## Background
General radiography rooms examine patients lying, sitting and standing in quick succession, and staff push a heavy tube about all day. Hospitals need a ceiling-mounted robotic X-ray system: a tube suspension that drives itself to each position, an elevating table, an upright detector stand and a generator cabinet. The maker builds medical equipment in its own sheet-metal and machining shop.

## Goals
- Tube coverage of at least 3.7 m along the room and 1.9 m across it; the long way takes 18 s at most.
- Beam from straight down to level on either side; level at any height from 0.5 to 1.8 m.
- At least 1.7 m free under the parked head.
- Head contact with a patient: 150 N at most. Staff can lift the head off without power. No single failure in the lifting gear drops it.
- Table for a 300 kg patient, also seated at its end. Surface at 625 mm or lower for boarding, and at 800 mm or higher for work.
- Any part of a 1.75 m body imaged without shifting the patient on the table.
- Upright detector centre from 0.5 to 1.7 m; it also turns face up.

## Constraints
- 400 systems a year. Shop-made parts: EUR 15,000 a system, tooling included.
- Hardened moulds pay only for parts under 0.5 m. Site fitters have hand tools only.
- Ceiling at 2,940 mm, with strut channel for M10 bolts every 568 mm; it may carry 500 kg.
- Supply: 400 V three-phase, 63 A; mean draw 2.5 kW.
- Detector panels of 460 x 460 x 15 mm (ISO 4090), used 1.0 m from the source at the table and 1.8 m at the stand.
- IEC 60601-1; 120 mm for a foot under the lowered upright detector.

**Design reasoning**

## What the room asks for
Three loads size this system. The tube, collimator and console weigh about 45 kg and hang far below the ceiling. A 300 kg patient may sit at the very end of a floating table top. The upright detector hangs in front of its column while people lean on it. The mean draw of 2.5 kW leaves 1.9 kW for motion beside the generator's 600 W. So springs and weights carry gravity where they can, and brakes that close without current hold every driven axis.

## Rails close together, bridge overhanging
Two rails run along the room and a bridge crosses them. Rails at the bridge's ends would need a span of about 3 m for the brief's 1.9 m of travel. A carriage of about 2 kN at mid-span then bends the beams with 2 kN x 3 m / 4 = 1.5 kN m. With rails 1,380 mm apart the column comes at most 440 mm outside them, which makes 0.9 kN m. The price is uplift at the far rail, so the 60 mm wheels run in C-shaped tracks that hold them both ways.

Rails and bridge beams are 6063 extrusions, sawn and drilled. At 400 systems their dies cost little per metre, and the tracks come with the section. Eight identical milled blocks carry the wheels of bridge and carriage.

Each travel has a 200 W gearmotor on a stretched toothed belt. Its 9 N m on a 31.8 mm radius gives 280 N, which accelerates the roughly 300 kg of bridge and carriage at over 0.8 m/s², friction aside. The belt's teeth hold 12 x 4.5 N/mm x 32 mm = 1,730 N, against a peak of 800 N.

## A column that folds into 0.7 m
A rigid mast with this stroke would go through the ceiling. Two sliding joints, sized for the brief's heights with 238 mm of overlap, fold to about 1.0 m, and the parked head hangs some 80 mm too low. Three joints would meet the brief. With my full stroke of 1,760 mm, though, they end about 140 mm lower than four, at head height for many people. I take four joints and pay for the fifth section.

The sections are hexagonal extrusions, from 254 down to 76 mm across the flats. Extrusions twist and vary, so the rollers don't run on them: twelve hardened, ground steel bars run between 48 eccentric rollers. Fitters set each roller from outside with a key. Thin ropes over pulleys keep the three middle sections in step.

## A head that can rest on a patient
About 900 N hang on the hoist. A counterweight for 800 N would add 82 kg to the ceiling; a spring balancer does it with 14 kg. Set to 40 N m on the drum's 50 mm radius, it carries 800 N. The motor drives the drum through a freewheel, so it can lift and pay out but can't push down. The head sinks by the remaining 100 N and can be raised by hand with the brake shut.

The motor's 57 N m adds 1,140 N of lift. Two 4 mm ropes share the load, each in its own groove of the steel drum. The stroke takes 1,760 / 314 = 5.6 turns of the nine.

## Turning the head
The swivel is moved by hand and indexed every 90 degrees by a pin, since it seldom changes. The tube angle is driven. Each 10 mm between pivot and centre of mass costs 45 kg x 9.81 x 0.01 m = 4.4 N m, so the pivot lies 40 mm down the beam, where the tube balances the collimator. The actuator gives 30 N m. Two taper roller bearings 127 mm apart carry the overhung head; the front one sees about 0.9 kN.

## 300 kg at the end of the table
With the top floated out, the patient sits about 1.6 m from the middle: 2,950 N x 1.6 m = 4.7 kN m. A central lifting column for the brief's heights would have some 240 mm of overlap, and its guides would carry 20 kN. Two columns need two drives kept in step. A scissor has 583 mm between its bearing points even when raised, which brings the couple down to 8 kN, and one actuator lifts it. When lowest it lifts the patient and an estimated 1.75 kN of table, and needs 4.7 kN x 2.96 = 13.9 kN; the ball screw gives 16 kN.

The arms are 15 mm S355 plate, cut by laser, welded in pairs to box sections and bored afterwards, so that welding can't pull the holes out of line.

The top is a bought carbon and foam sandwich, which X-rays pass. Aluminium edge rails alone would dent under rollers that carry 3 kN each. Two wear-steel tracks on each rail take the contact and act as its chords: 1.6 kN m over 31 mm makes 51 kN, about 210 MPa in the upper track and under 300 MPa at a screw hole of the lower one. The steel yields at 1,200 MPa.

## The upright detector
A welded mast would need machined rails bolted inside. One 260 x 240 mm extrusion brings its roller channels with it, and routing adds the slots. Four tie rods at 10 kN each draw it onto a sand-cast aluminium foot. A 35 kg steel counterweight balances most of the carriage, and the drive adds 25 N m / 40 mm = 625 N. Table and stand share one detector housing, so its parts are made in twice the number.

## Covers, cables and supply
The carriage cover is 1.2 m long, beyond the mould limit. Its band is bent hot and its belly vacuum formed. Only the smaller covers and the drawers' handles are injection moulded. Shrouds and cabinet are laser-cut steel sheet.

One 44 mm trunk runs through two drag chains and down a hose to the head, with a spring reel holding up its loop. All eight drive motors run on 48 V. Their peaks add up to 95 A, and the supply gives 100 A. The stop loop has two channels and passes no circuit board.

## Fitting and service
Rails go up first, through plugged holes in their lower flanges. The bridge rolls in from the end, then the carriage with its column. The ropes are reeved and the cover slides up over the column; it comes down the same way for service. Head, table, stand and cabinet follow. The stage ropes are wear parts, inspected yearly and changed every three years.

## Check against the brief
The model that follows has switching strips on the head only under the collimator's filter rails, read through the collimator's inputs. It lacks the padded contact strips round head and arm, the overspeed reel and the strips under the table shrouds; they hold up its release.
- **Coverage:** met, 4.15 x 2.12 m. The long way takes about 14 s at 300 mm/s; met by calculation.
- **Beam:** met, 135 degrees either way, and level from 414 to 2,034 mm. In the top 140 mm of the lift the controller keeps it near vertical.
- **Free height:** met, 1.88 m at the worst tube angle allowed there.
- **Contact force:** about 100 N downward, to be tested. Missed sideways, where a travel drive can push with 280 N, and 800 N at its peak, and upward, where the hoist pulls with 1,140 - 100 = 1,040 N, and 3,000 - 100 = 2,900 N at its peak. Missed also by the turning tube, which at its peak pushes sideways with 60 N m / 0.27 m = 222 N at the collimator's underside. Padded contact strips round head and arm, which leads on two sides, must cut the torque of all eight drives without the controller; their depth and the speed near patients have to be worked out. Lifting off without power: met, with 900 - 800 = 100 N by hand, friction aside.
- **Single failure:** met for a rope, as the other 4 mm one breaks at about 8 kN against 900 N, and for the balancer's spring, as the hoist's brake holds 2.5 N m x 50 / 0.05 m = 2,500 N. If the motor's gear breaks, the head sinks unbraked with about 100 N: to be tested. Missed for pieces such as the rope plate, the sheave with its post, the drum and the swivel spindle, which are single and rely on their strength. An overspeed reel on the carriage must catch the head in all these cases. As the arm swivels, the reel's own line to it has to run inside the column and through a bored spindle, with the encoder moved off the axis; the jolt of the catch is still to be calculated.
- **Table:** heights met, 565 to 900 mm. The 300 kg at the end are calculated, to be tested.
- **Body length:** met. Float, detector travel and half the field give 543 + 220 + 215 mm each way, 1.96 m in all.
- **Upright detector:** met, 455 to 1,900 mm, and face up. At the worst tilt about 165 mm stay free below it, and about 125 mm with the 40 mm end buffer pressed flat. That takes the 110 mm buffer post; one of 70 mm would leave only 85 mm then.
- **Ceiling load:** about 400 kg, to be weighed. Bolt pitch: met. The chain tray's four hangers share the rails' channels, 568 mm apart; at 655 mm, which would spread them better over the tray, they would miss them. One end of the tray reaches 610 mm past the last hanger. Panel size: met, the drawers take 460 x 460 x 15 mm with 1 mm of play at each edge. Source distances: met; 1.0 m above the raised table's panel is 1,804 mm, and the focal spot reaches 2,214 mm. For 1.8 m at the stand the column stands at x = 0.37 m, within its -1.36 to 2.79 m.
- **Mean draw:** estimated at 2.5 kW, with no margin; to be measured. An exposure takes 65 kW / (1.73 x 400 V) = 94 A for 0.1 s, above the supply's 63 A: to be tested with the breaker. Unless the buyer allows that surge, the inverter must stay under 1.73 x 400 V x 63 A = 43.6 kW, its losses and the other units' draw included, and expose longer. IEC 60601-1: to be tested.
- **Mould limit:** met; the longest moulded part is 360 mm. Hand tools: met for setting the column. How fitters raise the carriage of about 2 kN to the rails isn't shown; a hand-cranked lift for it has to be chosen.
- **Cost:** not costed; the shop-made parts, with their dies and moulds, have to be priced against the EUR 15,000 before release. Extrusions, formed covers and shared parts serve it.

Two weak spots remain. Only the controller keeps the head off table and stand. The lowered table shrouds come within 95 mm of the floor, where a foot is protected only by the weighing pin, which trips at a change of about 500 N. The strips on head and arm will guard the first; strips under both moving shrouds must reverse the lift. How these sit on the 1.5 mm sheet edges, and where their leads run, has to be worked out.

design.py (build123d, millimetres) builds the pieces and their assembly, and ends with product, the parts list, where each made piece names the folder of its shop programs. Its other words: bodies: what moves as one, the first standing still; joins: how the copies of a body hold; joints: a tree, each at 0 in the pose drawn; stops: copies that meet at the end of a range; loops: pins that close a linkage; couples: gears, screws, belts and cables; cables: drawn only; order: each copy with the way it comes from, and how far; show: about six seconds of the product at work; stands: false if it is held, hung or bolted down; mounted: what a wall, door or bench holds; bends: pressed aside as the other moves; carries: the load of its use; yearly: how many are made in a year; spec: the ratings, loads, sizes and flows of such a product; drives: what moves each axis; tools: tool points with their payload; tolerances: datums, sizes and fits that matter, by piece. Part 1 of 7:

FILE: design.py
"""Ceiling-mounted robotic X-ray system: tube suspension, elevating table, wall stand and generator cabinet."""
import math
from contextlib import contextmanager
from functools import cache

from build123d import *


def pm(*values):
    """Each value to both sides."""
    return tuple(s * v for v in values for s in (-1, 1))


def grid(xs, ys, zs):
    xs, ys, zs = (v if isinstance(v, (tuple, list)) else (v,) for v in (xs, ys, zs))
    return [(x, y, z) for x in xs for y in ys for z in zs]


def frame(origin, z, x=None):
    return Plane(origin, x_dir=x or (RIGHT if abs(z[0]) < 0.9 else BACK), z_dir=z).location


UP, DOWN, RIGHT, LEFT, BACK, FRONT = (0, 0, 1), (0, 0, -1), (1, 0, 0), (-1, 0, 0), (0, 1, 0), (0, -1, 0)
CUT = Mode.SUBTRACT

# ---- Standard sizes
PITCH = {3: 0.5, 4: 0.7, 5: 0.8, 6: 1, 8: 1.25, 10: 1.5, 12: 1.75, 16: 2, 22: 1.5, 35: 1.5}  # ISO 261
CLEAR = {3: 3.4, 4: 4.5, 5: 5.5, 6: 6.6, 8: 9, 10: 11, 12: 13.5, 16: 17.5}  # ISO 273, medium
SINK = 2.24  # head of an ISO 10642 screw, in diameters
NUTS = {4: (7, 3.2), 5: (8, 4.7), 8: (13, 6.8), 10: (16, 8.4), 12: (18, 10.8), 16: (24, 14.8)}  # ISO 4032: across the flats, height
THIN_NUT, DOWEL_D = (10, 3), 6  # ISO 4035 M6; ISO 2338
CLINCH = {4: (5.4, 7.9, 2), 5: (6.4, 8.7, 2), 6: (8.7, 11, 4)}  # self-clinching nuts: hole, body, height
BUTTON_HOLE = 22.5  # IEC 60947-5-1
# Stud rollers: diameter, width, thread, stud length, shoulder
MAIN_ROLLER, GUIDE_ROLLER, SMALL_ROLLER, COLUMN_ROLLER = (60, 20, 16, 24, 4), (32, 14, 12, 14, 1), (22, 11, 8, 12, 1), (16, 8, 6, 9.5, 1)
BELT_IDLER = (50, 36, 16, 24, 1)
GUIDE_THROW, COLUMN_THROW, GUIDE_PLAY = 1, 0.5, 0.5  # of the eccentric rollers; play at each side of bridge and carriage
# Gearhead faces by frame size: pilot, bolt circle, thread, shaft, shaft length, key
GEAR_FACE = {40: (26, 34, 4, 10, 32, 3), 60: (40, 52, 5, 16, 40, 5), 80: (50, 70, 6, 20, 39, 6)}
BELT_PITCH, PULLEY_TEETH = 10, 20
T10, AT5 = (3.5, 5.3, 2.5), (2.5, 3.6, 1.2)  # ISO 17396 teeth: across tip and root, and height
# Widths. A travel belt wraps 15 teeth, of which 12 count: 12 x 4.5 N/mm x 32 = 1730 N, against 800 N peak and 613 N of the brake
# The detector's belt wraps 12 teeth: 12 x 3.4 N/mm x 16 = 650 N, against 200 N peak and 157 N of the brake
TRAVEL_BELT, DETECTOR_BELT = 32, 16
PULLEY_R = PULLEY_TEETH * BELT_PITCH / (2 * math.pi)
BELT_BACK, BELT_TIP = 1, -3.5  # from the pitch line
IDLERS_X, IDLERS_UP = 32, 50  # two idlers lead a travel belt round its pulley in an omega
BELT_RISE = IDLERS_UP + BELT_IDLER[0] / 2 + BELT_BACK  # from the pulley's axis to the straight run
BRACKET_T, BELT_OFF = 6, 9  # motor brackets; from a gearhead's face to the edge of its belt
TRAVEL_BELT_OFF, DETECTOR_BELT_OFF = BELT_OFF + TRAVEL_BELT / 2, BELT_OFF + DETECTOR_BELT / 2
PIN_D, BUSH_D, BUSH_L, BUSH_FLANGE = 20, 23, 15, 1.5  # wrapped bushes, ISO 3547
BOARD, BOARD_HOLES, SPACER_H = (100, 80, 1.6), (45, 35), 10
HOIST_DROP = 84  # from a hoist bracket's foot to its axis
HOIST_SCREWS = grid(pm(38), HOIST_DROP, (-20, -40))
BOARD_PLUGS = {"supply": (-26, 32), "bus": (0, 32), "stop": (26, 32), "output 1": (-28, -32), "output 2": (-10, -32), "inputs": (20, -32)}
DRIVE_HOLES, JUNCTION_HOLES = 64, 38  # servo drives and terminal blocks; junction blocks
BUFFER_D, BUFFER_H, LIFT_BUFFER_H = 24, 40, 20
# The wheels meet the travel buffers end on: a pair takes the bridge's 13.5 J and the drive's peak in 11 mm, with 2 kN each
TRAVEL_BUFFER_D, TRAVEL_BUFFER_H, STOP_BLOCK_L, STOP_BLOCK_SCREWS = 40, 40, 50, grid(pm(13), -14, 0)
WALL, DRAFT, INSERT_L = 3, 1, 8  # moulded covers
HOSE_D, HOSE_CLAMP_H = 44, 40

# ---- Ceiling rails; the origin is on the floor under the column
CEILING = 2940
RAIL_X0, RAIL_X1 = -2090, 3210
RAIL_L, RAIL_MID = RAIL_X1 - RAIL_X0, (RAIL_X0 + RAIL_X1) / 2
RAIL_W, RAIL_H, RAIL_GAUGE, RAILS_Y = 70, 85, 1380, -790
FLANGE, TRACK_H, BUFFER_IN = 12, 61.5, 20  # tracks of rails and beams; from a flange's edge to the buffers
RAIL_BOLTS = grid([568 * (k - 4.5) for k in range(10)], 28, FLANGE + TRACK_H - RAIL_H)  # M10 into strut channel, in which the second rail is slid to gauge
RAIL_ACCESS = 24  # plugged holes for a socket under the bolts
TIE_T, TIE_W, TIE_SCREWS_Z = 4, 40, (-25, -62)
BRIDGE_RANGE, CARRIAGE_RANGE = (-1360, 2790), (-1780, 340)
LONG_BELT_Y, LONG_BELT_Z = -863, 2884
ANCHOR_L, ANCHOR_W, ANCHOR_T, ANCHOR_SCREW_Z, CLAMP_T, CLAMP_SCREWS = 90, 60, 20, 11, 15, grid((20, 70), pm(20.5), -1)
TRAY_X, TRAY_Y, TRAY_Z, TRAY_L, TRAY_H, TRAY_D, TRAY_T = -160, 860, 2557, 2620, 375, 130, 2
HANGERS_X, HANGER_SCREWS = [RAIL_MID + 568 * (k - 2.5) - TRAY_X for k in range(4)], grid(pm(25), 0, -32)  # on the rails' strut channels
CHAIN_W, CHAIN_H, CHAIN_PITCH = 80, 60, 56
CHAIN_END_T, CHAIN_END_OFF = 2, 2.5  # the bracket at a chain's moving end: its sheet, and from the chain to its seat
LONG_CHAIN, CROSS_CHAIN = (125, 1736, 760), (115, 448, 1235)  # bend radius, fixed run, moving run; a run gives up half of the travel
LONG_CHAIN_AT, TRAY_WAY, TRAY_WAY_D = Pos(-635, -60, TRAY_T), (1225, 0, 75), 80  # in the tray

# ---- Bridge
BEAM_W, BEAM_H, BEAM_L, BEAM_WEB, BRIDGE_W, BRIDGE_Y, BEAM_Z = 80, 105, 3360, 10, 600, -1030, 2720
BEAM_END_SCREWS = grid(50, 0, (6, 99))
TROLLEY_T, TROLLEY_Y, TROLLEY_WHEELS, TROLLEY_SCREWS = 10, (-62, 48), 350, grid(pm(260), (-46, 30), 0)  # 108 MPa under the worst wheel: a factor of 4.4
TROLLEY_OFF = (RAIL_GAUGE - RAIL_W) / 2 - 20  # from the middle between the rails
BLOCK_T, BLOCK_STEP, BLOCK_AXLE, BLOCK_GUIDE, BLOCK_SCREWS = 28, 18, 62, 44, grid(pm(13), 14, 0)
BOX_Y, BOX_Z, BOX_L, BOX_W, BOX_H, BOX_T = -1010, 2750, 730, 120, 125, 1.5
BOX_SCREWS = grid(0, (-300, 0, 300), -13)
LONG_MOTOR_OUT, LONG_BRACKET_SCREWS = 60, grid(60, (-38, -20), 62) + grid(60, (-38, -20), 88)  # in the motor's frame
SHELF_Y, SHELF_Z, SHELF_L, SHELF_SCREWS = 5, 2708, 1190, grid(0, pm(180, 540), 45)
CROSS_CHAIN_AT = frame((50, -990, 2 + CHAIN_H), DOWN, BACK)  # on the shelf
LEAD_SCREWS, TOW_SCREWS, TOW_X = grid(-258, 0, (30, 70)), grid(pm(18), 0, -110), -62

# ---- Carriage; its frame lies on the deck, on the column's axis
DECK_Z, DECK_T, DECK_Y0, DECK_Y1, CARRIAGE_WHEELS = 2700, 6, -720, 240, (-540, 170)
COVER_W, COVER_L, COVER_R, COVER_Y, COVER_T = 584, 1214, 126, -240, 3
BAND_TOP, BAND_LOW, BELLY_LOW, RING_D, GLUE_T = 15, -170, -295, 392, 0.1
COVER_SCREWS_Y, COVER_SCREWS_DOWN, BAND_WAY = (-600, -30), 40, (140, -32)
GUTTER_Z, GUTTER_T, GUTTER_Y, GUTTER_TABS, SLEEVE_L = -220 - CHAIN_END_OFF, 4, (-1100, 250), (-450, 155), 4
GUTTER_SCREWS_Y = tuple(y + d for y in GUTTER_TABS for d in pm(45))
REEL_AT, GUTTER_CLAMP = (372, 140, GUTTER_Z - GUTTER_T), (372, 315, GUTTER_Z - 55)
CROSS_MOTOR_AT = frame((-145, -760, 42), LEFT, FRONT)
CROSS_BRACKET_SCREWS = grid(pm(44), -CROSS_MOTOR_AT.position.Z, (-26, -56))
SHEAVE_AT, ROPE_R, ROPES_X = (24, -50, 62), 50, 17  # the ropes run onto the drum within 2.5 degrees of square
POST_SCREWS = grid(10, pm(14), 0)
# Each rope has a groove of its own, which runs from a cheek to the middle: 9 turns, for the 5.6 of the stroke and 2 dead ones
GROOVE_PITCH, GROOVE_TURNS, GROOVE_D, GROOVE_START = 4.5, 9, 4.3, 41
GROOVE_RELIEF, GROOVE_ROOT = 5.5, ROPE_R - 2.3  # where the grooves run out: width and radius
DRUM_Y, DRUM_L, DRUM_R, DRUM_CHEEK, DRUM_CORE, HOIST_FACE = -300, 96, 58, 4, ROPE_R - 0.6, 68
DRUM_RECESS, DRUM_FLOOR, DRUM_PCD, COUPLING_L, COUPLING_FLANGE, FERRULE_OFF, ROPE_ANCHOR = 62, 22, 42, 37, 8, 39, 38.5
DRUM_BEARING, DRUM_SHOULDER, DRUM_PLAY = (75, 95, 10), DRUM_L / 2 + 1, 0.25  # ISO 15 ball bearing 61815; end play at each side
CHEEK_T, CHEEK_WALL = 18, 8  # the plates that carry the drum's bearings, the hoist motor and the balancer
CHEEK_SCREWS, CHEEK_DOWELS = (grid(pm(x), HOIST_DROP, CHEEK_T / 2) for x in (48, 28))
HEIGHT_WIRE, HEIGHT_SENSOR_AT = (0, 17), Pos(0, 35, 0)
ROPE_SWITCHES, ROPE_SWITCH_H, ROPE_SWITCH_SCREWS = [Pos(x, -170, 0) for x in pm(ROPES_X)], 38, grid(0, pm(26), 0)
DECK_DRIVES, DECK_BOARD = [frame((x, -470, -DECK_T), DOWN, BACK) for x in pm(125)], frame((0, -470, -DECK_T), DOWN)
DECK_TERMINALS, DECK_EARTH, BRAKE_RELEASE_AT = frame((-60, -675, -DECK_T), DOWN), (70, -700, -DECK_T), frame((-205, -640, -DECK_T), DOWN, BACK)

# ---- Column
SECTIONS = (254, 212, 170, 128, 76)  # across the flats
SECTION_L, SECTION_WALL, SECTION_STEP, SECTION_OUT, COLUMN_FOOT = 686, 5, 21, 183, 1278
STAGE_RANGE = (-265, 175)  # at the bottom a level beam lies 41 below the middle of the lowered wall detector
LIFT_RANGE = tuple(4 * v for v in STAGE_RANGE)
THIRDS = [Rot(0, 0, a) for a in (0, 120, 240)]
BAR_W, BAR_T, BAR_PAD, PULLEY_PAD, COLLAR_T, COLLAR_NOTCH, PLUG_T = 24, 6, 3, 2, 4, 5, 10
PLATE_W, PLATE_T, PLATE_Z, ROLLERS_Z, BAR_SCREWS_Z = 54, 6, (5, 205), (17, 193), (45, 165)
BAR_MIDDLE_Z = (330, 495)
ROLLERS_X = (BAR_W + COLUMN_ROLLER[0]) / 2 + 0.04
ROLLER_ACCESS = 15  # plugged holes, through which key and socket reach each roller's stud and nut
STOP_SCREW_Z = SECTION_OUT - STAGE_RANGE[0] + PLATE_Z[1] + 8.5 / 2
# The stage ropes, 7 x 19, run this far inside a section's wall: midway between its ribs and the next section
STAGE_ROPE_D, STAGE_ROPE_IN, STAGE_PULLEY_R, STAGE_PULLEY_Z = 1.5, 12.5, 20, 40
STAGE_EYE_Z, STAGE_EYE_T, STAGE_EYE_L, STAGE_END_L, SWAGE_D = SECTION_L - 14, 3, 22, 16, 4.5  # their terminals
STAGE_PLATE_T, STAGE_PLATES = 4, (1, 2)  # the sections whose tops carry an anchor plate
LIFT_BUFFER = (0, -22, -DECK_T)

# ---- Swivel and arm; their frame lies at the column's foot
SWIVEL_RANGE, SWIVEL_STOP_R, DETENT_Z, DETENT_PULL = (-182, 154), 48, -14, 9
BEARING = (35, 55, 14)  # ISO 355 taper roller bearing 32907
CUP_SEAT = BEARING[1] - 0.03  # P7
RELIEF_R, RELIEF_W = 16.3, 3  # DIN 76 relief of the lock nuts' threads
SPINDLE_D, SPINDLE_FLANGE, SWIVEL_BEARINGS, NUT_H = 110, 22, (-37, -56), 8
STOP_GROOVE = (80, 114)
ARM_X0, ARM_X1, ARM_W, ARM_H, ARM_ROOF, ARM_GRIP = -112, 370, 144, 70, 14, 34
ARM_POCKET, ARM_WAY, ARM_CHANNEL = (80, 350, -22, 56, 16), (262, 20), (16, 6)
ARM_COVER_SCREWS = grid(-60, pm(45), -ARM_H) + grid(360, (-20, 45), -ARM_H)
ENCODER_SCREWS, PLUNGER_L = grid(0, pm(5), 0), 55
POST_W, POST_T, POST_PLAY, POST_COVER_D = 200, 25, 0.5, 130
PIVOT_AT = frame((262, -62, 196), FRONT)  # on the post's front face; z runs along the tube angle's axis
POST_FOOT_SCREWS = grid(pm(28, 80), -PIVOT_AT.position.Z, -POST_T / 2)
POST_COVER_SCREWS_Y, HOUSING_PCD, FLANGE_PCD = (-155, -30), 104, 58
STAY_T, STAY_SCREWS, STAY_CLAMP = 6, grid(82, (-45, 15), 0), (139, 165, 0)
HOUSING_L, PIVOT_BEARINGS, SHAFT_END, SHAFT_FACE = 211, (70, 197), 22, 233
HOUSING_D, HOUSING_PILOT = 120, 3  # its flange sits this deep in the post
SHAFT_FLANGE, TUBE_STOP_R, TUBE_STOP_ANGLE = 16, 34, 153  # the stop screws meet 4 degrees past the range
SHAFT_THREAD, SHAFT_FLAT = 58, (8, 54)  # where the thread starts; the flat's height and end

# ---- Head; its frame lies at the focal spot, with the beam along -z
TUBE_POSE, TUBE_SWING, COLLIMATOR_RANGE = 25, 135, (-45, 45)
BALANCE = 40  # the pivot lies this far down the beam, so that the tube balances the collimator
TUBE_D, TUBE_L, PORT_D, PORT_Z, SOCKETS_X = 150, 470, 110, -140, 160
RINGS_X, RING_T, RING_DEPTH, RING_H, CRADLE_T = 95, 30, 88, 196, 12
RING_BOLTS, RING_SEATS, RING_COVER = grid(-5, 0, pm(86)), pm(55), (8, 45)
COVER_ROWS = [(0, 254, 248, 68), (30, 252, 246.5, 67), (70, 248, 244, 66), (115, 236, 238, 65), (160, 208, 225, 63), (200, 171, 205, 60), (235, 142, 186, 56), (258, 128, 174, 54)]
SENSOR_L, CONSOLE_T = 50, 5
CONSOLE_AT = frame((0, -RING_DEPTH - CRADLE_T - SENSOR_L, 0), FRONT)  # behind the console's plate; y is up
CONSOLE_W, CONSOLE_H, CONSOLE_D, CONSOLE_DOWN = 300, 232, 76, 21
SCREEN_W, SCREEN_H, SCREEN_DOWN, GLASS_T = 272, 192, 15, 2
SCREEN_SCREWS = grid(pm(125), (-90, 60), 0)
GRIP_D, GRIP_R, GRIP_X, GRIP_TOP, GRIP_LOW, GRIP_OUT = 20, 40, 178, -15, -165, 75
BOW_D, BOW_R, BOW_X, BOW_H, BOW_OUT, BOW_SEAT = 12, 24, 128, 46, 62, 90
BOW_BRACKET_SCREWS, CONSOLE_WAY = grid(pm(40, 105), 75, CONSOLE_T), (0, 45, 0)
HEAD_STOP = Pos(CONSOLE_W / 2, 30, CONSOLE_T) * Rot(0, -DRAFT, 0) * frame((0, 0, 20), RIGHT)
COLLIMATOR, COLLAR_Z, KNOBS = (224, -115, 165, -310), (-122, -150), grid(pm(54), -115, -258)  # width, front, back, underside
COLLAR_SCREWS_Z, PORT_GROOVE, COLLAR_R, COLLAR_NECK, COLLAR_LIP = -131, PORT_D - 6, 68, 56, 64
FILTER_RAILS_X, SWITCH_STRIP_T = pm(COLLIMATOR[0] / 2 - 16), 2  # switching strips lie under the rails, and under the table top
PORT_WINDOW, COLLAR_BORE = 90, 100  # they pass the 608 diagonal of a 43 cm field at 1000
COVER_PLUG, COVER_PLUG_D = (COVER_ROWS[-1][0] + 8, 20, 0), 18
GRIP_SWITCH_Y, GRIP_WAYS, GRIP_WAY_D, CONSOLE_JUNCTION = (-120, -60), grid(pm(GRIP_X), GRIP_TOP - 18, 0), 9, Pos(-70, 20, CONSOLE_T)

# ---- Detector housing, the same in table and wall stand; its frame lies under the base plate, and the drawer pulls toward -y
PANEL = (460, 460, 15)  # ISO 4090 cassette size
BAY_W, BAY_L, BAY_H, BAY_T, SIDE_T = 526, 570, 73, 6, 12
DRAWER_Z, DRAWER_T, DRAWER_W, DRAWER_FRONT, DRAWER_RANGE, CHAMBER_Z = 9.5, 4, 500, -295, (0, 380), 41
SIDE_SCREWS_Y, BACK_SCREWS_Z, DRAWER_STOP = (-230, 0, 230), (34,), (-150, 244, DRAWER_Z)
GRID_Z, GRID_T, GRID_RANGE, GRID_CATCH_T, GRID_CATCH_AT = 56, 6, (0, BAY_L), 12, Pos(150, BAY_L / 2, 59)  # the grid slides in over the ion chamber
PANEL_PLAY, CLIP_GAP, CLIP_L, GUIDE_L, LATCH_THROW = 1, PANEL[2] + 2, 60, 260, 8  # at each edge; under the lips
# The panel slides between two guides under the rear clip, and a sprung latch holds its front edge
GUIDE_AT, CLIP_AT, OTHER_GUIDE_AT, LATCH_AT = (Rot(0, 0, a) * Pos(PANEL[0] / 2 + PANEL_PLAY, 0, DRAWER_Z + DRAWER_T) for a in range(0, 360, 90))
LATCH_SCREWS, FINGER_HOLE = grid(20, pm(18), 0), (0, -195, DRAWER_Z)
DOCK_AT, DOCK_SCREWS = Pos(-80, BAY_L / 2, 22), grid(pm(16), 0, 0)
HANDLE_Z, HANDLE_H, HANDLE_SCREWS_X = 35, 34, (50, 165)
BACK_T, CATCH_AT, CATCH_SCREWS = 2, Pos(90, BAY_L / 2, DRAWER_Z + DRAWER_T), grid(pm(16), -13, 0)
TRUCK_Y, TRUCK_SCREWS_X, TILT_OFF, EARS_Y, EAR_SCREWS_X = 225, pm(90), 160, 153.7, pm(45)
FACE_W, FACE_L, FACE_H, FACE_T, CHIN_R, CHIN_IN = 544, 600, 22, 3, 3200, 7.5
FACE_SCREWS, FACE_GAP, BACKING_T, LEDGE_Z = grid(0, pm(190), 62), 5.5, 5.5, 67.4  # in the sides
GRID_WAY = (DRAWER_W / 2 + 2, GRID_Z + GRID_T + 1.5 - BAY_H)  # the notch in the face's rim: half width, and top
KEYPADS = grid(40, pm(255), 0)  # behind the wall detector's edges

# ---- Table; its frame lies on the floor, in the middle of the base
TABLE = Pos(-225, -165, 0)
TABLE_LIFT, FLOAT_ACROSS, FLOAT_POSE, DETECTOR_RANGE = 335, 115, -35, (-220, 220)
BASE_T, LIFT_Z, LIFT_T, SHROUD_T = 12, 380, 12, 1.5
PLINTH, MIDDLE_SHROUD, UPPER_SHROUD = (1076, 586, 40, 1, 305), (1119.6, 629.6, 50, 105, 358), (1160, 680, 60, 95, LIFT_Z)  # length, width, radius, from, to
TRIM_W, TRIM_H = 14, 8  # the rounded edge on top of the shrouds
GLIDE_T, GLIDE_Z, GLIDE_SCREWS = 20, 120, pm(18)
SCISSOR_L, SCISSOR_W, SCISSOR_WAIST, SCISSOR_T, SCISSOR_X = 850, 64, 102, 15, -400
# Each pair of arms is welded into a frame with EN 10219 hollow sections, which carry roll as torque: width, depth, wall, corner; places along the arms
BRACE, INNER_BRACES, OUTER_BRACES = (100, 60, 6, 12), (170, 680), (260,)
AXLE_D, AXLE_BUSH_D, AXLE_TUBE, ROD_EYE_W, CIRCLIP = 40, 44, (51, 41), 36, (37.5, 1.75)  # DIN 471: groove, thickness
TRACK_Y, TRACK_T, TRACK_AXLE, TRACK_SCREWS_X = 183, 12, 36, (-430, -360, -120, 120, 445)
SCISSOR_LOW, SCISSOR_HIGH = BASE_T + TRACK_AXLE, LIFT_Z - LIFT_T - TRACK_AXLE
SCISSOR_ANGLES = [math.asin((SCISSOR_HIGH - SCISSOR_LOW + lift) / SCISSOR_L) for lift in (0, TABLE_LIFT)]
SCISSOR_MIDDLES = [Vector(SCISSOR_X + SCISSOR_L / 2 * math.cos(a), 0, SCISSOR_LOW + SCISSOR_L / 2 * math.sin(a)) for a in SCISSOR_ANGLES]
ARM_PLAY = 0.3
ARM_OFF = TRACK_T / 2 + BUSH_FLANGE + ARM_PLAY  # from a track's middle to the arms beside it
INNER_FACE, OUTER_FACE = TRACK_Y - ARM_OFF - SCISSOR_T, TRACK_Y + ARM_OFF + SCISSOR_T  # inside the inner frame, and outside the outer one
CLEVIS_AT, CLEVIS_SCREWS, CLEVIS_W, CLEVIS_GAP, CLEVIS_FLOOR = Vector(350, 0, 62), grid((-18, 44), pm(22), 0), 70, 30, 26
ACTUATOR_L, ACTUATOR_OUT = ((middle - CLEVIS_AT).length for middle in SCISSOR_MIDDLES)
KEEPER_AT = frame((0, CLEVIS_W / 2, CLEVIS_AT.Z - BASE_T), BACK) * Rot(0, 0, 26)  # on the clevis; x lies along the actuator at mid stroke
KEEPER_T, KEEPER_EDGE, KEEPER_SCREWS = 5, 6, grid(pm(13), 19, 0)
AXLE_L, LIFTER_Y, LIFTER_SCREWS = 440, 212, grid(pm(90), 0, 325)
PEDAL_W, PEDAL_AT, PEDAL_RANGE, PEDAL_SWITCH_Y = 190, Pos(0, -310, 32), (0, 5.5), -48  # 4.6 mm at the switch
PEDALS_X = [PEDAL_W * (k - 1.5) for k in range(4)]
SLIDES_X, SLIDE_W, SLIDE_L, SLIDE_Z, SLIDE_H, CAP_T, CAP_WEB = 524, 76, 688, 398, 122, 20, 6
BEARER_W, BEARER_H, BEARER_AXLE, BEARER_ROLLERS, BEARER_SCREWS = 30, 70, 50, pm(192), grid(0, (-170, 0, 170), 0)
BEARER_GUIDES, SIDE_PLAY = grid(0, pm(160), BEARER_H), 0.2  # upright rollers guide the slides and the top, with this play at each side
# A pair of buffers ends each float: it takes the 16 J of top and patient at 0.3 m/s in 9 mm, with 1.8 kN each
FLOAT_BUFFER_D, FLOAT_BUFFER_H, BEARER_BUFFER_Z = 22, 20, 32
BEARER_L, CAP_LUG = SLIDE_L - 2 * (FLOAT_ACROSS + FLOAT_BUFFER_H), SLIDE_W - 2 * FLOAT_BUFFER_H
BEARER_WAY, BEARER_WAY_D, GUARD_Z, GUARD_T = 85, 14, (42, 118), 2  # the slides' leads go down through the bearers, away from the stops
CAP_SCREWS, CAP_BUTTON_Z, CAP_AXLE, CAP_TOP = grid(pm(28), 0, (8, 54)), 78, 141, 152
TOP_ROLLER, SIDE_ROLLER = (22, 13, 12, 33, 1), (50, 12, 8, 8, 5)  # stud rollers of the top
SLIDE_WAYS, SLIDE_CLIPS, SLIDE_WALL = grid(0, pm(235), SLIDE_H), grid(-SLIDE_W / 2, pm(250), 100), 6.8
TOP_L, TOP_W, TOP_Z, TOP_T, EDGE_W, EDGE_H, END_BAR_T = 2230, 800, 565, 12, 35, 44, 10
# Two hard steel tracks are the chords of each edge rail. With the top floated out and 300 kg seated at its end they bear 207 MPa
TOP_RIM, TOP_TRACK_W, UPPER_TRACK_T, LOWER_TRACK_T, TOP_TRACK_SCREWS = 4.9, 30, 10, 8, grid([105 * k for k in range(-10, 11)], 14, 0)
UPPER_TRACK_Z, LOWER_TRACK_Z = (SLIDE_Z + CAP_AXLE - TOP_Z + v for v in (11.05, -11.3))  # their running faces
FLOAT_ALONG = TOP_L / 2 - END_BAR_T - SLIDES_X - SLIDE_W / 2
# Two ties make one frame of the cross slides. They, and the strips over them, stay 218 from the detector's middle at full float: outside its field
SLIDE_TIE_Y, SLIDE_TIE_W, SLIDE_TIE_T, SLIDE_TIE_SCREWS, EDGE_WEB = 348, 30, 8, grid(pm(16), (262, 318), 0), 20.5
SIDE_ROLLERS = grid(pm(457), TOP_W / 2 - EDGE_WEB - SIDE_PLAY - SIDE_ROLLER[0] / 2, SLIDE_TIE_T)
TOP_LOCK_X, TOP_LOCK_L, TOP_LOCK_H, CROSS_LOCK_IN, STRIP_T, LOCK_GRIP = 353, 150, TOP_Z - TOP_T - SLIDE_Z - SLIDE_H - SLIDE_TIE_T, 27.5, 3, 7
TOP_LOCK_SCREWS, CROSS_LOCK_SCREWS, CROSS_LOCK_L = grid(pm(50), 0, 0), grid(0, pm(120), 0), 300
RUNWAY_L, RUNWAY_Y, RUNWAY_AXLE, RUNWAY_SCREWS = 900, 248, 34, grid(pm(280, 430), 15, 6)
FRAME_WAYS, TABLE_EARTH = grid(pm(SLIDES_X), pm(250), 0), (-355, 30, BASE_T)
TABLE_BAY_Z, TRUCK_L = 440, 400
DETECTOR_TEETH, DETECTOR_PULLEYS_X, DETECTOR_BELT_Y, BELT_BLOCK_T, BELT_BLOCK_SCREWS = 24, 310, 83, 10, grid(pm(25), pm(13), 0)
DETECTOR_PULLEY_R, AT5_BACK, AT5_LAND = DETECTOR_TEETH * 5 / (2 * math.pi), 0.9, 0.6  # the belt's back and land, from its pitch line
DETECTOR_MOTOR_AT, DETECTOR_IDLER_AT = (frame((x, DETECTOR_BELT_Y + DETECTOR_BELT_OFF, TABLE_BAY_Z - BELT_BLOCK_T - AT5_BACK - DETECTOR_PULLEY_R), FRONT) for x in pm(DETECTOR_PULLEYS_X))
DETECTOR_MOTOR_WAY = (-250, 155, 0)
DETECTOR_BRACKET_SCREWS = grid(pm(32), LIFT_Z - DETECTOR_MOTOR_AT.position.Z, -24)
TABLE_DRIVES, TABLE_BOARD = [Pos(-440, y, BASE_T) for y in pm(90)], Pos(450, -90, BASE_T)
TABLE_TERMINALS, FRAME_BOARD = Pos(-440, 0, BASE_T), frame((-200, 0, -LIFT_T), DOWN)
FRAME_JUNCTION = frame((-430, 0, -LIFT_T), DOWN, BACK)

# ---- Wall stand; its frame lies on the floor, on the column's axis
STAND = Pos(2748, -800, 0)
MAST_D, MAST_W, MAST_R, MAST_WALL, MAST_Z, MAST_TOP, CAP_H = 260, 240, 45, 6, 105, 2215, 20
MAST_PORTS, TIE_ROD_L, BUFFER_POST_H = grid(pm(110), pm(100), 0), 2140, 110  # tie rods draw the column onto the anchored foot
FOOT_ROWS = [(0, 372, 330, 72), (46, 368, 326, 70), (56, 350, 310, 66), (80, 280, 260, 54), (MAST_Z, 274, 254, 52)]
FOOT_WALL, FOOT_DECK, FOOT_ANCHORS = 9, 16, grid(pm(100), pm(55), MAST_Z)  # M12 into the floor, set before the column goes on
HATCHES_Z, HATCH_W, HATCH_H, HATCH_SCREWS = (190, MAST_TOP - MAST_Z - 190), 144, 320, grid(0, pm(55), pm(169))
STAND_STOP, ARM_STOP_BUTTON = (MAST_D / 2, 35, 1300), (-165, 35)  # behind the column, and in the arm beside the patient
SLOT_X, SLOT_W, SLOT_Z, WEIGHT_X = 25, 24, (125, 1910), -55
TRUCK_Z, TRUCK_W, TRUCK_H, SPACER_L, WALL_ARM_Y, WALL_ARM_T = 1050, 195, 250, 170, 124.5, 20
WALL_RANGE = (MAST_Z + BUFFER_POST_H + BUFFER_H + TRUCK_H / 2 - TRUCK_Z, SLOT_Z[1] - SPACER_L / 2 - TRUCK_Z)  # over 120 for a foot at any tilt, even with the buffer flat, IEC 60601-1
WALL_ARM_SCREWS, WALL_ROLLERS_Z = grid(SLOT_X, 0, (-55, 0, 55)), pm(110)
WEIGHT, WEIGHT_Z = (70, 330), 1065
RIB_H, RIB_PLAY = 14, 0.4  # of the column's roller channels; the truck's side rollers and the counterweight's glides run on the ribs' tips
RIB_TIP = MAST_W / 2 - MAST_WALL - RIB_H
TRUCK_T, WEIGHT_GLIDES = 25, grid(20, 0, pm(145))
TRUCK_SIDE_ROLLERS = grid(-TRUCK_T / 2, pm(RIB_TIP - RIB_PLAY - SMALL_ROLLER[0] / 2), pm(82))
TILT_AT, TILT_RANGE, TILT_BACK, TILT_TUBE = (-270, 235), (-20, 90), 60, (104, 84)  # from the truck; laid flat, the detector stays 28 off the column
SPROCKET_R, TILT_MOTOR_IN, KEYED_EAR_T = 40, 12, 25
SPROCKET_ROWS, SPROCKET_TOOTH, SPROCKET_SCREW = [22 + z for z in pm(10.24 / 2)], 5.2, 34.5  # ISO 606 06B-2: the chain, 23.8 over its pins, runs 4 clear of the bracket
LIFT_MOTOR_AT = frame(((SLOT_X + WEIGHT_X) / 2, 3, MAST_TOP - HOIST_DROP), FRONT)
RACK_X, RACK_T, RACK_SCREWS = 62, 4, grid(88, pm(55), 0)  # the panel for the electronics
STAND_DRIVES, STAND_BOARD = [frame((RACK_X + RACK_T, 0, z), RIGHT) for z in (-70, -150)], frame((RACK_X + RACK_T, 0, -245), RIGHT)
STAND_TERMINALS = frame((RACK_X + RACK_T, 0, -320), RIGHT)

# ---- Generator cabinet; its frame lies on the floor pan
CABINET_W, CABINET_D, CABINET_H, CABINET_R, PANEL_T, PAN_T, CASTOR_H = 850, 560, 780, 12, 2, 3, 80
CABINET = Pos(2580, 570, CASTOR_H + PAN_T) * Rot(0, 0, -43)
CASTORS, LEVELLING_FEET, FRONT_RETURN = grid(pm(368), pm(225), -PAN_T), grid(pm(262), -190, -PAN_T), 45
VENT_W, VENT_Z, VENT_D, VENT_PITCH, MAINS_LAMP = 650, (120, 265), 10, 14, (-268, -CABINET_D / 2, 631)
SKIRT_H, PAN_H, TOP_SCREWS_X, TOP_SCREWS_DOWN, LID_TAB = 40, 75, pm(135), 14, 300
SKIRT_SCREWS, FRONT_SCREWS, SHELL_SCREWS = grid(0, -250, 20), grid(0, -250, 58), grid(0, (-220, 200), 58)  # in the side walls
PANEL_EARTH, LID_EARTH = (-CABINET_W / 2, -250, 130), (380, 230, PANEL_T)
# The cable entry in the rear wall: place along it, and diameter, of each cable
ENTRY_Z, ENTRY_X, ENTRY_W, ENTRY_SCREWS = 430, -190, 260, grid(pm(142), 0, pm(20))
ENTRY = {"mains": (105, 22), "exposure switch": (75, 6), "ceiling": (-5, 18), "table": (20, 16), "stand": (45, 16), "earth": (-26, 6), "rotor": (-45, 9), "anode": (-75, 17), "cathode": (-100, 17)}
# Units inside: place; length, width, height
UNITS = {"High voltage tank": (Pos(-178, 85), (300, 300, 360)), "Inverter": (Pos(178, 85), (300, 300, 520)),
         "Rotor starter": (Pos(-270, -125), (180, 90, 240)), "Power supply": (Pos(0, -170), (220, 130, 300)), "Contactor": (Pos(190, -120), (70, 70, 120)),
         "Breaker": (Pos(190, -215), (70, 70, 90)), "Distribution block": (Pos(-245, -228), (170, 44, 60)),
         "Safety relay": (Pos(372, 20) * Rot(0, 0, 90), (100, 30, 90)), "Brake chopper": (Pos(-383, 60) * Rot(0, 0, 90), (160, 50, 100))}
CABINET_BOARD, EARTH_STUD, FAN_Z, FAN_HOLES = Pos(335, -125, 0), (312, -215, 0), 640, 52.5


# ---- Sketches and features
def point(place, *p):
    return [round(v, 3) for v in (place * Pos(*p)).position]


def way(place, direction):
    return [round(v, 6) for v in (place * Pos(*direction)).position - place.position]


def circle_of(place, d, count=4, start=45):
    """A bolt circle about the z axis of a place."""
    return [point(place * Rot(0, 0, start + k * 360 / count), d / 2, 0, 0) for k in range(count)]


def shape(corners):
    """A face through corners (u, v) or (u, v, radius)."""
    marks, edges = [], []
    for k, corner in enumerate(corners):
        here = Vector(*corner[:2])
        a, b = ((Vector(*corners[(k + s) % len(corners)][:2]) - here).normalized() for s in (-1, 1))
        r, half = corner[2] if len(corner) > 2 else 0, math.radians(a.get_angle(b)) / 2
        marks.append([here + a * (r / math.tan(half)), here + (a + b).normalized() * (r / math.sin(half) - r), here + b * (r / math.tan(half))] if r else [here])
    for mark, after in zip(marks, marks[1:] + marks[:1]):
        if len(mark) == 3:
            edges.append(Edge.make_three_point_arc(*mark))
        if (after[0] - mark[-1]).length > 1e-6:
            edges.append(Edge.make_line(mark[-1], after[0]))
    return Face(Wire(edges))


def rect(u0, u1, v0, v1, r=0):
    return shape([(u0, v0, r), (u1, v0, r), (u1, v1, r), (u0, v1, r)])


def centred(w, h, r=0):
    return rect(-w / 2, w / 2, -h / 2, h / 2, r)


def both_sides(half):
    """Corners of the +u half, and their mirror image."""
    return half + [(-c[0], *c[1:]) for c in reversed(half)]


def strip(line, t, r=None):
    """Section of folded sheet: the metal lies left of the line; r is the inside radius."""
    r, line = r or t, [Vector(*p) for p in line]
    normals = [Vector(0, 0, 1).cross(b - a).normalized() for a, b in zip(line, line[1:])]
    near, far = [], []
    for p, a, b in zip(line, normals[:1] + normals, normals + normals[-1:]):
        q, turn = p + (a + b) * (t / (1 + a.dot(b))), round(a.cross(b).Z, 6)
        near.append((p.X, p.Y, turn and r + t * (turn > 0)))
        far.append((q.X, q.Y, turn and r + t * (turn < 0)))
    return shape(near + far[::-1])


def laid(sketch, axis, at):
    """A sketch set square to an axis; its u, v are y, z for X; x, z for Y; x, y for Z."""
    return sketch.moved({"X": Plane.YZ.offset(at), "Y": Plane.XZ.offset(-at), "Z": Plane.XY.offset(at)}[axis].location)


def prism(sketch, axis, start, end, mode=Mode.ADD):
    faces = [laid(face, axis, min(start, end)) for face in (sketch if isinstance(sketch, list) else [sketch])]
    extrude(faces, abs(end - start), dir={"X": RIGHT, "Y": BACK, "Z": UP}[axis], mode=mode)


def blend(rows, axis, mode=Mode.ADD, ruled=True):
    """A loft through rounded rectangles: rows of place along the axis, width, height and radius."""
    loft([laid(centred(w, h, r), axis, at) for at, w, h, r in rows], ruled=ruled, mode=mode)


def drafted(sketch, start, end, mode=Mode.ADD):
    """A moulded body along z, which draws in from start to end."""
    body = Solid.extrude_taper(sketch if sketch.normal_at().Z > 0 else -sketch, (0, 0, abs(end - start)), DRAFT)
    add(Pos(0, 0, start) * (body if body.center().Z * (end - start) > 0 else body.mirror(Plane.XY)), mode=mode)


def turned(profile, places=(Location(),), mode=Mode.ADD):
    """A revolve of corners (radius, z) about the z axis of each place."""
    solid = Solid.revolve(laid(shape(profile), "Y", 0), 360, Axis.Z)
    add([solid.moved(place) for place in places], mode=mode)


def barrel(d, z0, z1, bore=0, edge=0):
    """The profile of a cylinder or tube, with chamfered outer edges."""
    outer = [(d / 2 - edge, z0), (d / 2, z0 + edge), (d / 2, z1 - edge), (d / 2 - edge, z1)] if edge else [(d / 2, z0), (d / 2, z1)]
    return [(bore / 2, z0), *outer, (bore / 2, z1)]


def bosses(points, out, d, height):
    turned(barrel(d, 0, height), [frame(p, out) for p in points])


HOLE_TABLE = []  # kind, mouth, the way its face looks, size and depth of every hole


def hole_feature(kind, points, out, size, depth, profile):
    HOLE_TABLE.extend((kind, Vector(*p), Vector(*out), size, depth) for p in points)
    turned(profile, [frame(p, out) for p in points], CUT)


def holes(points, out, d, depth):
    """Holes into a face that looks toward out."""
    hole_feature("plain", points, out, d, depth, barrel(d, -depth, 0))


def drilled(points, out, d, depth, kind="drilled"):
    """Blind holes that end in the drill's point."""
    hole_feature(kind, points, out, d, depth, [(0, 0), (d / 2, 0), (d / 2, -depth), (0, -depth - 0.3 * d)])


def reamed(points, out, d, depth):
    """H7 holes."""
    drilled(points, out, d, depth, "reamed")


def tapped(points, out, m, depth):
    """Blind threads, drilled three pitches deeper; a thread right through is a hole of its major diameter."""
    core, floor = (m - PITCH[m]) / 2, depth + 3 * PITCH[m]
    hole_feature("tapped", points, out, m, depth, [(0, 0), (m / 2, 0), (m / 2, -depth), (core, -depth), (core, -floor), (0, -floor - 0.6 * core)])


def sunk(points, out, m, depth):
    head, shank = SINK * m / 2, CLEAR[m] / 2
    hole_feature("sunk", points, out, m, depth, [(0, 0), (head, 0), (shank, shank - head), (shank, -depth), (0, -depth)])


def gear_seat(size, place, t):
    """Pilot hole and screw holes for a gearhead whose face lies at place, behind a wall of t."""
    pilot, pcd, m = GEAR_FACE[size][:3]
    holes([point(place, 0, 0, t)], way(place, UP), pilot + 0.3, t)
    if size == 40:
        holes(circle_of(place * Pos(0, 0, t), pcd), way(place, UP), CLEAR[m], t)
    else:
        sunk(circle_of(place * Pos(0, 0, t), pcd), way(place, UP), m, t)


def keyway(size):
    """DIN 6885 keyway in a hub, toward +u."""
    shaft, _, key = GEAR_FACE[size][3:]
    return rect(0, shaft / 2 + key / 2, -key / 2 - 0.02, key / 2 + 0.02)


# ---- Standard parts and units that several groups share
def make_screw(name):
    kind, (m, length) = name.split()[0], map(int, name.split("M")[-1].split("x"))
    r, key = m / 2, {3: 2, 4: 2.5, 5: 3, 6: 4, 8: 6, 10: 6}[m]
    shank = [(0, -length), (r - 0.5, -length), (r, 0.5 - length)]
    cap = {3: 5.5, 4: 7, 5: 8.5, 6: 10, 8: 13, 10: 16}[m] / 2
    head = {"Cap": [(r, 0), (cap, 0), (cap, 0.9 * m), (cap - 0.1 * m, m), (0, m)],
            "Button": [(r, 0), (0.95 * m, 0), (0.95 * m, 0.1 * m), (0.75 * m, 0.35 * m), (0.45 * m, 0.55 * m), (0, 0.55 * m)],
            "Countersunk": [(r, r - SINK * r), (SINK * r, 0), (0, 0)]}.get(kind, [(r, 0), (0, 0)])
    with BuildPart() as screw:
        turned(shank + head)
        if kind == "Anchor":
            prism(hexagon(1.6 * m), "Z", 0, 0.64 * m)
        else:
            prism(hexagon(m / 2 if kind == "Set" else key), "Z", head[-1][1] - 0.35 * m, head[-1][1], CUT)
    return screw.part


def make_nut(name):
    m = int(name.split("M")[-1])
    with BuildPart() as nut:
        if name.startswith("Clinch"):
            hole, d, height = CLINCH[m]
            turned([(m / 2, -0.9), (hole / 2, -0.9), (hole / 2, 0), (d / 2, 0), (d / 2, height), (m / 2, height)])
        else:
            across, height = THIN_NUT if name.startswith("Thin") else NUTS[m]
            prism(hexagon(across), "Z", 0, height)
            holes([(0, 0, 0)], DOWN, m, height)
    return nut.part


def make_dowel(name):
    with BuildPart() as dowel:
        turned(barrel(DOWEL_D, 0, int(name.split("x")[-1]), edge=0.6))
    return dowel.part


def hexagon(across, r=0):
    return shape([(*p[:2], r) for p in circle_of(Location(), across / math.cos(math.pi / 6), 6, 0)])


def moulding(bodies):
    """A shell between its outside and its hollow."""
    outside, hollow = bodies
    add(outside)
    add(hollow, mode=CUT)


def stud_roller(d, width, m, stud, shoulder, throw=(0, 0), socket_in_stud=False):
    """throw: where an eccentric, at the middle of its setting, puts the tyre."""
    socket = -stud if socket_in_stud else shoulder + width - 4
    with BuildPart() as roller:
        turned(barrel(m, -stud, 0))
        turned(barrel(m + 4, 0, shoulder))
        turned(barrel(d, shoulder, shoulder + width, edge=0.6), [Pos(*throw)])
        prism(hexagon(m / 2), "Z", socket, socket + 4, CUT)
    return roller.part


def make_main_roller():
    return stud_roller(*MAIN_ROLLER)


def make_guide_roller():
    return stud_roller(*GUIDE_ROLLER)


def make_eccentric_roller():
    return stud_roller(*GUIDE_ROLLER, (GUIDE_THROW, 0))


def make_small_roller():
    return stud_roller(*SMALL_ROLLER)


def studded(d, height, m, stud):
    """A round unit on a threaded stud."""
    with BuildPart() as unit:
        turned(barrel(d, 0, height, edge=0.5))
        turned(barrel(m, -stud, 0))
    return unit.part


def make_buffer():
    return studded(BUFFER_D, BUFFER_H, 8, 10)


def make_lift_buffer():
    return studded(BUFFER_D, LIFT_BUFFER_H, 8, 10)


def make_travel_buffer():
    return studded(TRAVEL_BUFFER_D, TRAVEL_BUFFER_H, 8, 14)


def blanking_plug(hole, depth):
    """Its hole squeezes it by 0.5."""
    with BuildPart() as bung:
        turned([(0, -depth), (hole / 2 - 0.5, -depth), (hole / 2 + 0.25, 1 - depth), (hole / 2 + 0.25, 0), (hole / 2 + 1.5, 0), (hole / 2 + 1, 0.8), (0, 0.8)])
    return bung.part


def gearmotor(size, gear, motor=0):
    """The case: a round gearhead behind z = 0."""
    pilot, pcd, m, shaft = GEAR_FACE[size][:4]
    with BuildPart() as case:
        turned(barrel(size, -gear, 0, edge=0.5))
        turned(barrel(pilot, 0, 3))
        if motor:
            prism(centred(size, size, size / 8), "Z", -gear - motor, -gear)
            prism(rect(-10, 10, size / 2, size / 2 + 10, 2), "Z", 10 - gear - motor, 35 - gear - motor)
        holes([(0, 0, 3)], UP, shaft + 0.06, 28)
        holes([(0, 0, -5)], UP, shaft + 6.06, 12)
        holes(circle_of(Location(), pcd), UP, m, 17)
    return case.part


def output_shaft(size):
    shaft, length, key = GEAR_FACE[size][3:]
    with BuildPart() as output:
        turned(barrel(shaft - 0.02, -24.9, length, edge=0.5))
        turned(barrel(shaft + 6, -16.97, -5.03))
        prism(rect(0, shaft / 2 + 0.4 * key, -key / 2, key / 2), "Z", 9, length - 2)
    return output.part


def belt_pulley(size, width, tooth, teeth, rim):
    """Its flanges keep the belt in line."""
    near, middle, far = BELT_OFF - 2, BELT_OFF + width / 2, BELT_OFF + width + 2
    tip, root, floor = tooth[0] / 2 + 0.15, tooth[1] / 2 + 0.3, rim - tooth[2] - 0.3
    groove = shape([(floor, -tip), (rim + 0.2, -root), (rim + 0.2, root), (floor, tip)])
    with BuildPart() as pulley:
        turned(barrel(2 * rim, near, far, GEAR_FACE[size][3]))
        prism([groove.rotate(Axis.Z, k * 360 / teeth) for k in range(teeth)] + [keyway(size)], "Z", near, far, CUT)
        turned(barrel(round(2 * rim + 5), -0.75, 0.75, round(2 * rim - 12)), [Pos(0, 0, middle + z) for z in pm(width / 2 + 1.25)])
        holes([(0, rim, middle)], BACK, 5, rim)
    return pulley.part


def belt_teeth(start, end, tooth):
    """Corners of the toothed side of a belt along u, with its pitch line on v = 0 and a tooth at u = 0."""
    teeth = [(k * BELT_PITCH + u, v) for k in range(math.ceil((start + 4) / BELT_PITCH), math.floor((end - 4) / BELT_PITCH) + 1)
             for u, v in both_sides([(-tooth[1] / 2, -1), (-tooth[0] / 2, BELT_TIP)])]
    return [(start, -1), *teeth, (end, -1)]


def open_belt(start, end, width, tooth):
    with BuildPart() as belt:
        prism(Face(Wire.make_polygon([(start, BELT_BACK), *belt_teeth(start, end, tooth), (end, BELT_BACK)])), "Y", *pm(width / 2))
    return belt.part


def footed(length, width, height, hole_x, hole_ys, m):
    """A boxed unit on a mounting foot 3 thick."""
    with BuildPart() as unit:
        prism(centred(length, width, 4), "Z", 0, height)
        prism(centred(2 * hole_x + 3 * m, width, 4), "Z", 0, 3)
        holes(grid(pm(hole_x), hole_ys, 3), UP, CLEAR[m], 3)
    return unit.part


def make_servo_drive():
    return footed(110, 60, 30, DRIVE_HOLES, 0, 4)

def make_terminal_block():
    return footed(110, 40, 35, DRIVE_HOLES, 0, 4)


def make_junction_block():
    return footed(64, 30, 22, JUNCTION_HOLES, 0, 4)


def make_node_board():
    with BuildPart() as board:
        prism(centred(*BOARD[:2]), "Z", 0, BOARD[2])
        holes(grid(pm(BOARD_HOLES[0]), pm(BOARD_HOLES[1]), BOARD[2]), UP, 3.2, BOARD[2])
    return board.part


def make_board_spacer():
    with BuildPart() as spacer:
        prism(hexagon(5.5), "Z", 0, SPACER_H)
        turned(barrel(3, -5, 0))
        holes([(0, 0, SPACER_H)], UP, 3, 7)
    return spacer.part


def panel_button(head, height):
    """IEC 60947-5-1 button for a 22 mm hole."""
    with BuildPart() as button:
        turned([(0, -32), (9, -32), (9, -12), (11, -12), (11, 0), (14.5, 0), (14.5, 4), (10, 4), (10, height - 8), (head / 2, height - 8), (head / 2, height, 5), (0, height)])
    return button.part


def make_stop_button():
    return panel_button(38, 18)


def make_button_nut():
    with BuildPart() as nut:
        turned(barrel(29, 0, 5, 22, 0.5))
    return nut.part


def grommet(hole, t, lip=2):
    """For a wall of t that stands on z = 0; lip: how far the lower rim reaches over the hole."""
    r = hole / 2
    with BuildPart() as ring:
        turned([(r - 2.5, -2), (r + lip, -2, 1), (r + lip, 0), (r, 0), (r, t), (r + 2, t), (r + 2, t + 2, 1), (r - 2.5, t + 2)])
    return ring.part


def make_hose_clamp():
    """The hose runs along y."""
    with BuildPart() as clamp:
        turned(barrel(16, 0, HOSE_CLAMP_H - HOSE_D / 2 - 2))
        turned(barrel(HOSE_D + 11, -12, 12, HOSE_D + 1, 1), [frame((0, 0, HOSE_CLAMP_H), BACK)])
        holes([(0, 0, 0)], DOWN, 8, 14)
    return clamp.part


def make_earth_stud():
    return studded(12, 14, 6, 8)


def make_insert():
    with BuildPart() as insert:
        turned(barrel(5, -INSERT_L, 0, 4))
    return insert.part


def make_hoist_bracket():
    with BuildPart() as bracket:
        prism(strip([(HOIST_DROP, -50), (HOIST_DROP, BRACKET_T), (-48, BRACKET_T)], BRACKET_T, 8), "X", *pm(52))
        gear_seat(80, Location(), BRACKET_T)
        holes(HOIST_SCREWS, BACK, 6, BRACKET_T)
    return bracket.part


def flanged_bush(bore, seat, flange):
    with BuildPart() as bush:
        turned(barrel(seat + 0.07, -BUSH_L, 0, bore))
        turned(barrel(flange, 0, BUSH_FLANGE, bore))
    return bush.part


def make_bush():
    return flanged_bush(PIN_D + 0.02, BUSH_D, 30)


def make_pivot_pin():
    """ISO 7379; the shoulder's end seats on z = 0."""
    with BuildPart() as screw:
        turned(barrel(16, -27, 0))
        turned(barrel(PIN_D - 0.04, 0, 20))
        turned(barrel(30, 20, 34, edge=1))
        prism(hexagon(10), "Z", 27, 34, CUT)
    return screw.part


def drive_holes(place, half=DRIVE_HOLES):
    return [point(place, x, 0, 0) for x in pm(half)]


def board_holes(place):
    return [point(place, *p) for p in grid(pm(BOARD_HOLES[0]), pm(BOARD_HOLES[1]), 0)]


# ---- Ceiling rails
def rail_section():
    """The outer face is at u = 0 and the ceiling at v = 0."""
    track, roof = FLANGE - RAIL_H, FLANGE + TRACK_H - RAIL_H
    return shape([(0, 0, 1), (0, -RAIL_H, 2), (RAIL_W, -RAIL_H, 1), (RAIL_W, track, 1), (FLANGE, track, 3), (FLANGE, roof, 3), (RAIL_W, roof, 1), (RAIL_W, 0, 1)])


def buffer_stations(span, wheels):
    """Where the buffers of an axis have their feet."""
    reach = MAIN_ROLLER[0] / 2 + TRAVEL_BUFFER_H
    return wheels[0] + span[0] - reach, wheels[1] + span[1] + reach


# The middles of the stop blocks; at the rails' right end the buffers stand on the tie
RAIL_STOP = buffer_stations(BRIDGE_RANGE, pm(TROLLEY_WHEELS))[0] - STOP_BLOCK_L / 2 - RAIL_MID
BEAM_STOPS = [y + half - BRIDGE_Y for y, half in zip(buffer_stations(CARRIAGE_RANGE, CARRIAGE_WHEELS), pm(STOP_BLOCK_L / 2))]


def rail_stop(x):
    return Pos(x, RAIL_W - BUFFER_IN, FLANGE - RAIL_H)


def beam_stop(y):
    return Pos(BEAM_W - BUFFER_IN, y, FLANGE) * Rot(0, 0, -90)


def make_stop_block():
    """It takes a buffer at either end; its screws lie beside the wheels' track."""
    with BuildPart() as block:
        prism(rect(-26, 14, 0, 50), "X", *pm(STOP_BLOCK_L / 2))
        tapped(STOP_BLOCK_SCREWS, DOWN, 8, 15)
        for s in (-1, 1):
            tapped([(s * STOP_BLOCK_L / 2, 0, MAIN_ROLLER[0] / 2)], (s, 0, 0), 8, 16)
    return block.part


def make_ceiling_rail():
    with BuildPart() as rail:
        prism(rail_section(), "X", *pm(RAIL_L / 2))
        holes([(x, y, 0) for x, y, _ in RAIL_BOLTS], UP, CLEAR[10], 15)
        holes([(x, y, -RAIL_H) for x, y, _ in RAIL_BOLTS], DOWN, RAIL_ACCESS, FLANGE)
        sunk([point(rail_stop(at), x, y, -FLANGE) for at in pm(RAIL_STOP) for x, y, _ in STOP_BLOCK_SCREWS], DOWN, 8, FLANGE)
        for s in (-1, 1):
            tapped(grid(s * RAIL_L / 2, FLANGE / 2, TIE_SCREWS_Z), (s, 0, 0), 6, 14)
    return rail.part


def make_rail_plug():
    return blanking_plug(RAIL_ACCESS, 10)


RAIL_TIE_SCREWS = grid(0, pm((RAIL_GAUGE + RAIL_W - FLANGE) / 2), TIE_SCREWS_Z)
TIE_BUFFERS = grid(0, pm((RAIL_GAUGE - RAIL_W) / 2 + BUFFER_IN), FLANGE - RAIL_H + MAIN_ROLLER[0] / 2)


def make_rail_tie():
    with BuildPart() as tie:
        prism(strip([(TIE_W, -2), (0, -2), (0, -RAIL_H), (TIE_W, -RAIL_H)], TIE_T), "Y", *pm((RAIL_GAUGE + RAIL_W) / 2))
        holes(RAIL_TIE_SCREWS, LEFT, CLEAR[6], TIE_T)
        holes(grid(0, pm(LONG_BELT_Y - RAILS_Y), LONG_BELT_Z - ANCHOR_SCREW_Z - CEILING) + TIE_BUFFERS, LEFT, CLEAR[8], TIE_T)
    return tie.part


def make_belt_anchor():
    """z = 0 is the belt's pitch line. The belt is clamped with the anchors backed off; their screws then draw it to 600 N."""
    with BuildPart() as anchor:
        prism(rect(0, ANCHOR_L, BELT_BACK, BELT_BACK + ANCHOR_T), "Y", *pm(ANCHOR_W / 2))
        tapped([(0, 0, ANCHOR_SCREW_Z)], LEFT, 8, 23)
        holes([(x, y, BELT_BACK) for x, y, _ in CLAMP_SCREWS], DOWN, CLEAR[8], ANCHOR_T)
    return anchor.part


def make_belt_clamp():
    """It grips eight teeth."""
    with BuildPart() as clamp:
        prism(shape([(5, -1 - CLAMP_T), *belt_teeth(5, 85, T10), (85, -1 - CLAMP_T)]), "Y", *pm(28.5))
        holes(CLAMP_SCREWS, UP, 8, CLAMP_T)
    return clamp.part


LONG_MOTOR_AT = frame((-BRIDGE_W / 2 - LONG_MOTOR_OUT, LONG_BELT_Y + TRAVEL_BELT_OFF, LONG_BELT_Z - BELT_RISE), FRONT)
CROSS_BELT_AT = Pos(0, 0, DECK_Z) * CROSS_MOTOR_AT * frame((0, BELT_RISE, TRAVEL_BELT_OFF), FRONT, LEFT)
BRIDGE_DRIVE_AT = frame((-BRIDGE_W / 2, -1150, 2786), LEFT)


def make_long_belt():
    return open_belt(RAIL_X0 + 3 - LONG_MOTOR_AT.position.X, RAIL_X1 - 3 - LONG_MOTOR_AT.position.X, TRAVEL_BELT, T10)


def make_cross_belt():
    middle = BRIDGE_Y - CROSS_MOTOR_AT.position.Y
    return open_belt(middle - BEAM_L / 2 + 3, middle + BEAM_L / 2 - 3, TRAVEL_BELT, T10)


def omega(out=0):
    """Half of a travel belt's way through its drive, that far toward its back: three points on the idler, and three on the pulley."""
    idler, r = Vector(IDLERS_X, IDLERS_UP), BELT_RISE - IDLERS_UP
    leaves = math.atan2(IDLERS_X, IDLERS_UP) + math.acos((PULLEY_R + r) / idler.length)
    normal = Vector(math.sin(leaves), math.cos(leaves))
    return [idler + v * (r - out) for v in (Vector(BACK), Vector(LEFT), -normal)] + [v * (PULLEY_R + out) for v in (normal, Vector(RIGHT), Vector(FRONT))]


def make_belt_loop():
    """The part of a travel belt that lies in the drive."""
    back, face = omega(BELT_BACK), omega(-BELT_BACK)
    with BuildPart() as loop:
        with BuildSketch(Plane.XY.offset(BELT_OFF)):
            with BuildLine():
                for side in (back, face):
                    ThreePointArc(*side[:3])
                    Line(*side[2:4])
                    ThreePointArc(*side[3:])
                for end in (0, -1):
                    Line(back[end], face[end])
            make_face()
            mirror(about=Plane.YZ)
        extrude(amount=TRAVEL_BELT, dir=UP)
        split(bisect_by=Plane.XZ.offset(BELT_BACK + 0.1 - BELT_RISE))
    return loop.part


def chain_screws(size, z):
    """In the fixed end link, at that height."""
    return grid(size[1] - 20, pm(CHAIN_W / 2 - 6), z)


def chain_end(size):
    """The seat of the bracket at the moving end."""
    r, _, moving = size
    return frame((moving - 20, 0, 2 * r + CHAIN_H + CHAIN_END_OFF), DOWN)


CHAIN_END_STUDS = grid(0, pm(30), 0)


def make_chain_end_bracket():
    """Its cheeks carry the last link on two pivots, which are left out"""
    half = CHAIN_W / 2 + CHAIN_END_OFF
    with BuildPart() as bracket:
        prism(strip(both_sides([(-half, 45), (-half, 0)]), CHAIN_END_T, 1), "X", *pm(20))
        bosses(CHAIN_END_STUDS, DOWN, 5, 12)
    return bracket.part


def drag_chain(size, screw_z):
    """Its fixed run lies on z = 0 and leaves the bend toward +x."""
    r, fixed, moving = size
    low, bend = CHAIN_H / 2, math.pi * r
    band = lambda h, more=0: strip([(moving + more, low + 2 * r + h / 2), (-r - h / 2, low + 2 * r + h / 2), (-r - h / 2, low - h / 2), (fixed + more, low - h / 2)], h, r - h / 2)
    pins = [Pos(-s, low) if s < 0 else Pos(s - bend, low + 2 * r) if s > bend else Pos(0, low + r) * Rot(0, 0, -math.degrees(s / r)) * Pos(0, -r)
            for s in range(CHAIN_PITCH - fixed + 8, int(bend + moving) - 30, CHAIN_PITCH)]
    notches = [shape([(0, s * 12), (-4, s * (low + 2)), (4, s * (low + 2))]) for s in (-1, 1)]
    with BuildPart() as chain:
        prism(band(CHAIN_H), "Y", *pm(CHAIN_W / 2))
        prism(band(CHAIN_H - 10, 1), "Y", *pm(CHAIN_W / 2 - 12), CUT)
        prism([notch.moved(pin) for pin in pins for notch in notches], "Y", *pm(CHAIN_W / 2), CUT)
        holes(chain_screws(size, screw_z), UP if screw_z else DOWN, 5, 12)
    return chain.part


def make_long_drag_chain():
    return drag_chain(LONG_CHAIN, 0)


def make_cross_drag_chain():
    return drag_chain(CROSS_CHAIN, CHAIN_H)


TRAY_SCREWS = [(x + dx, TRAY_T, CEILING - TRAY_Z + z) for x in HANGERS_X for dx, _, z in HANGER_SCREWS]
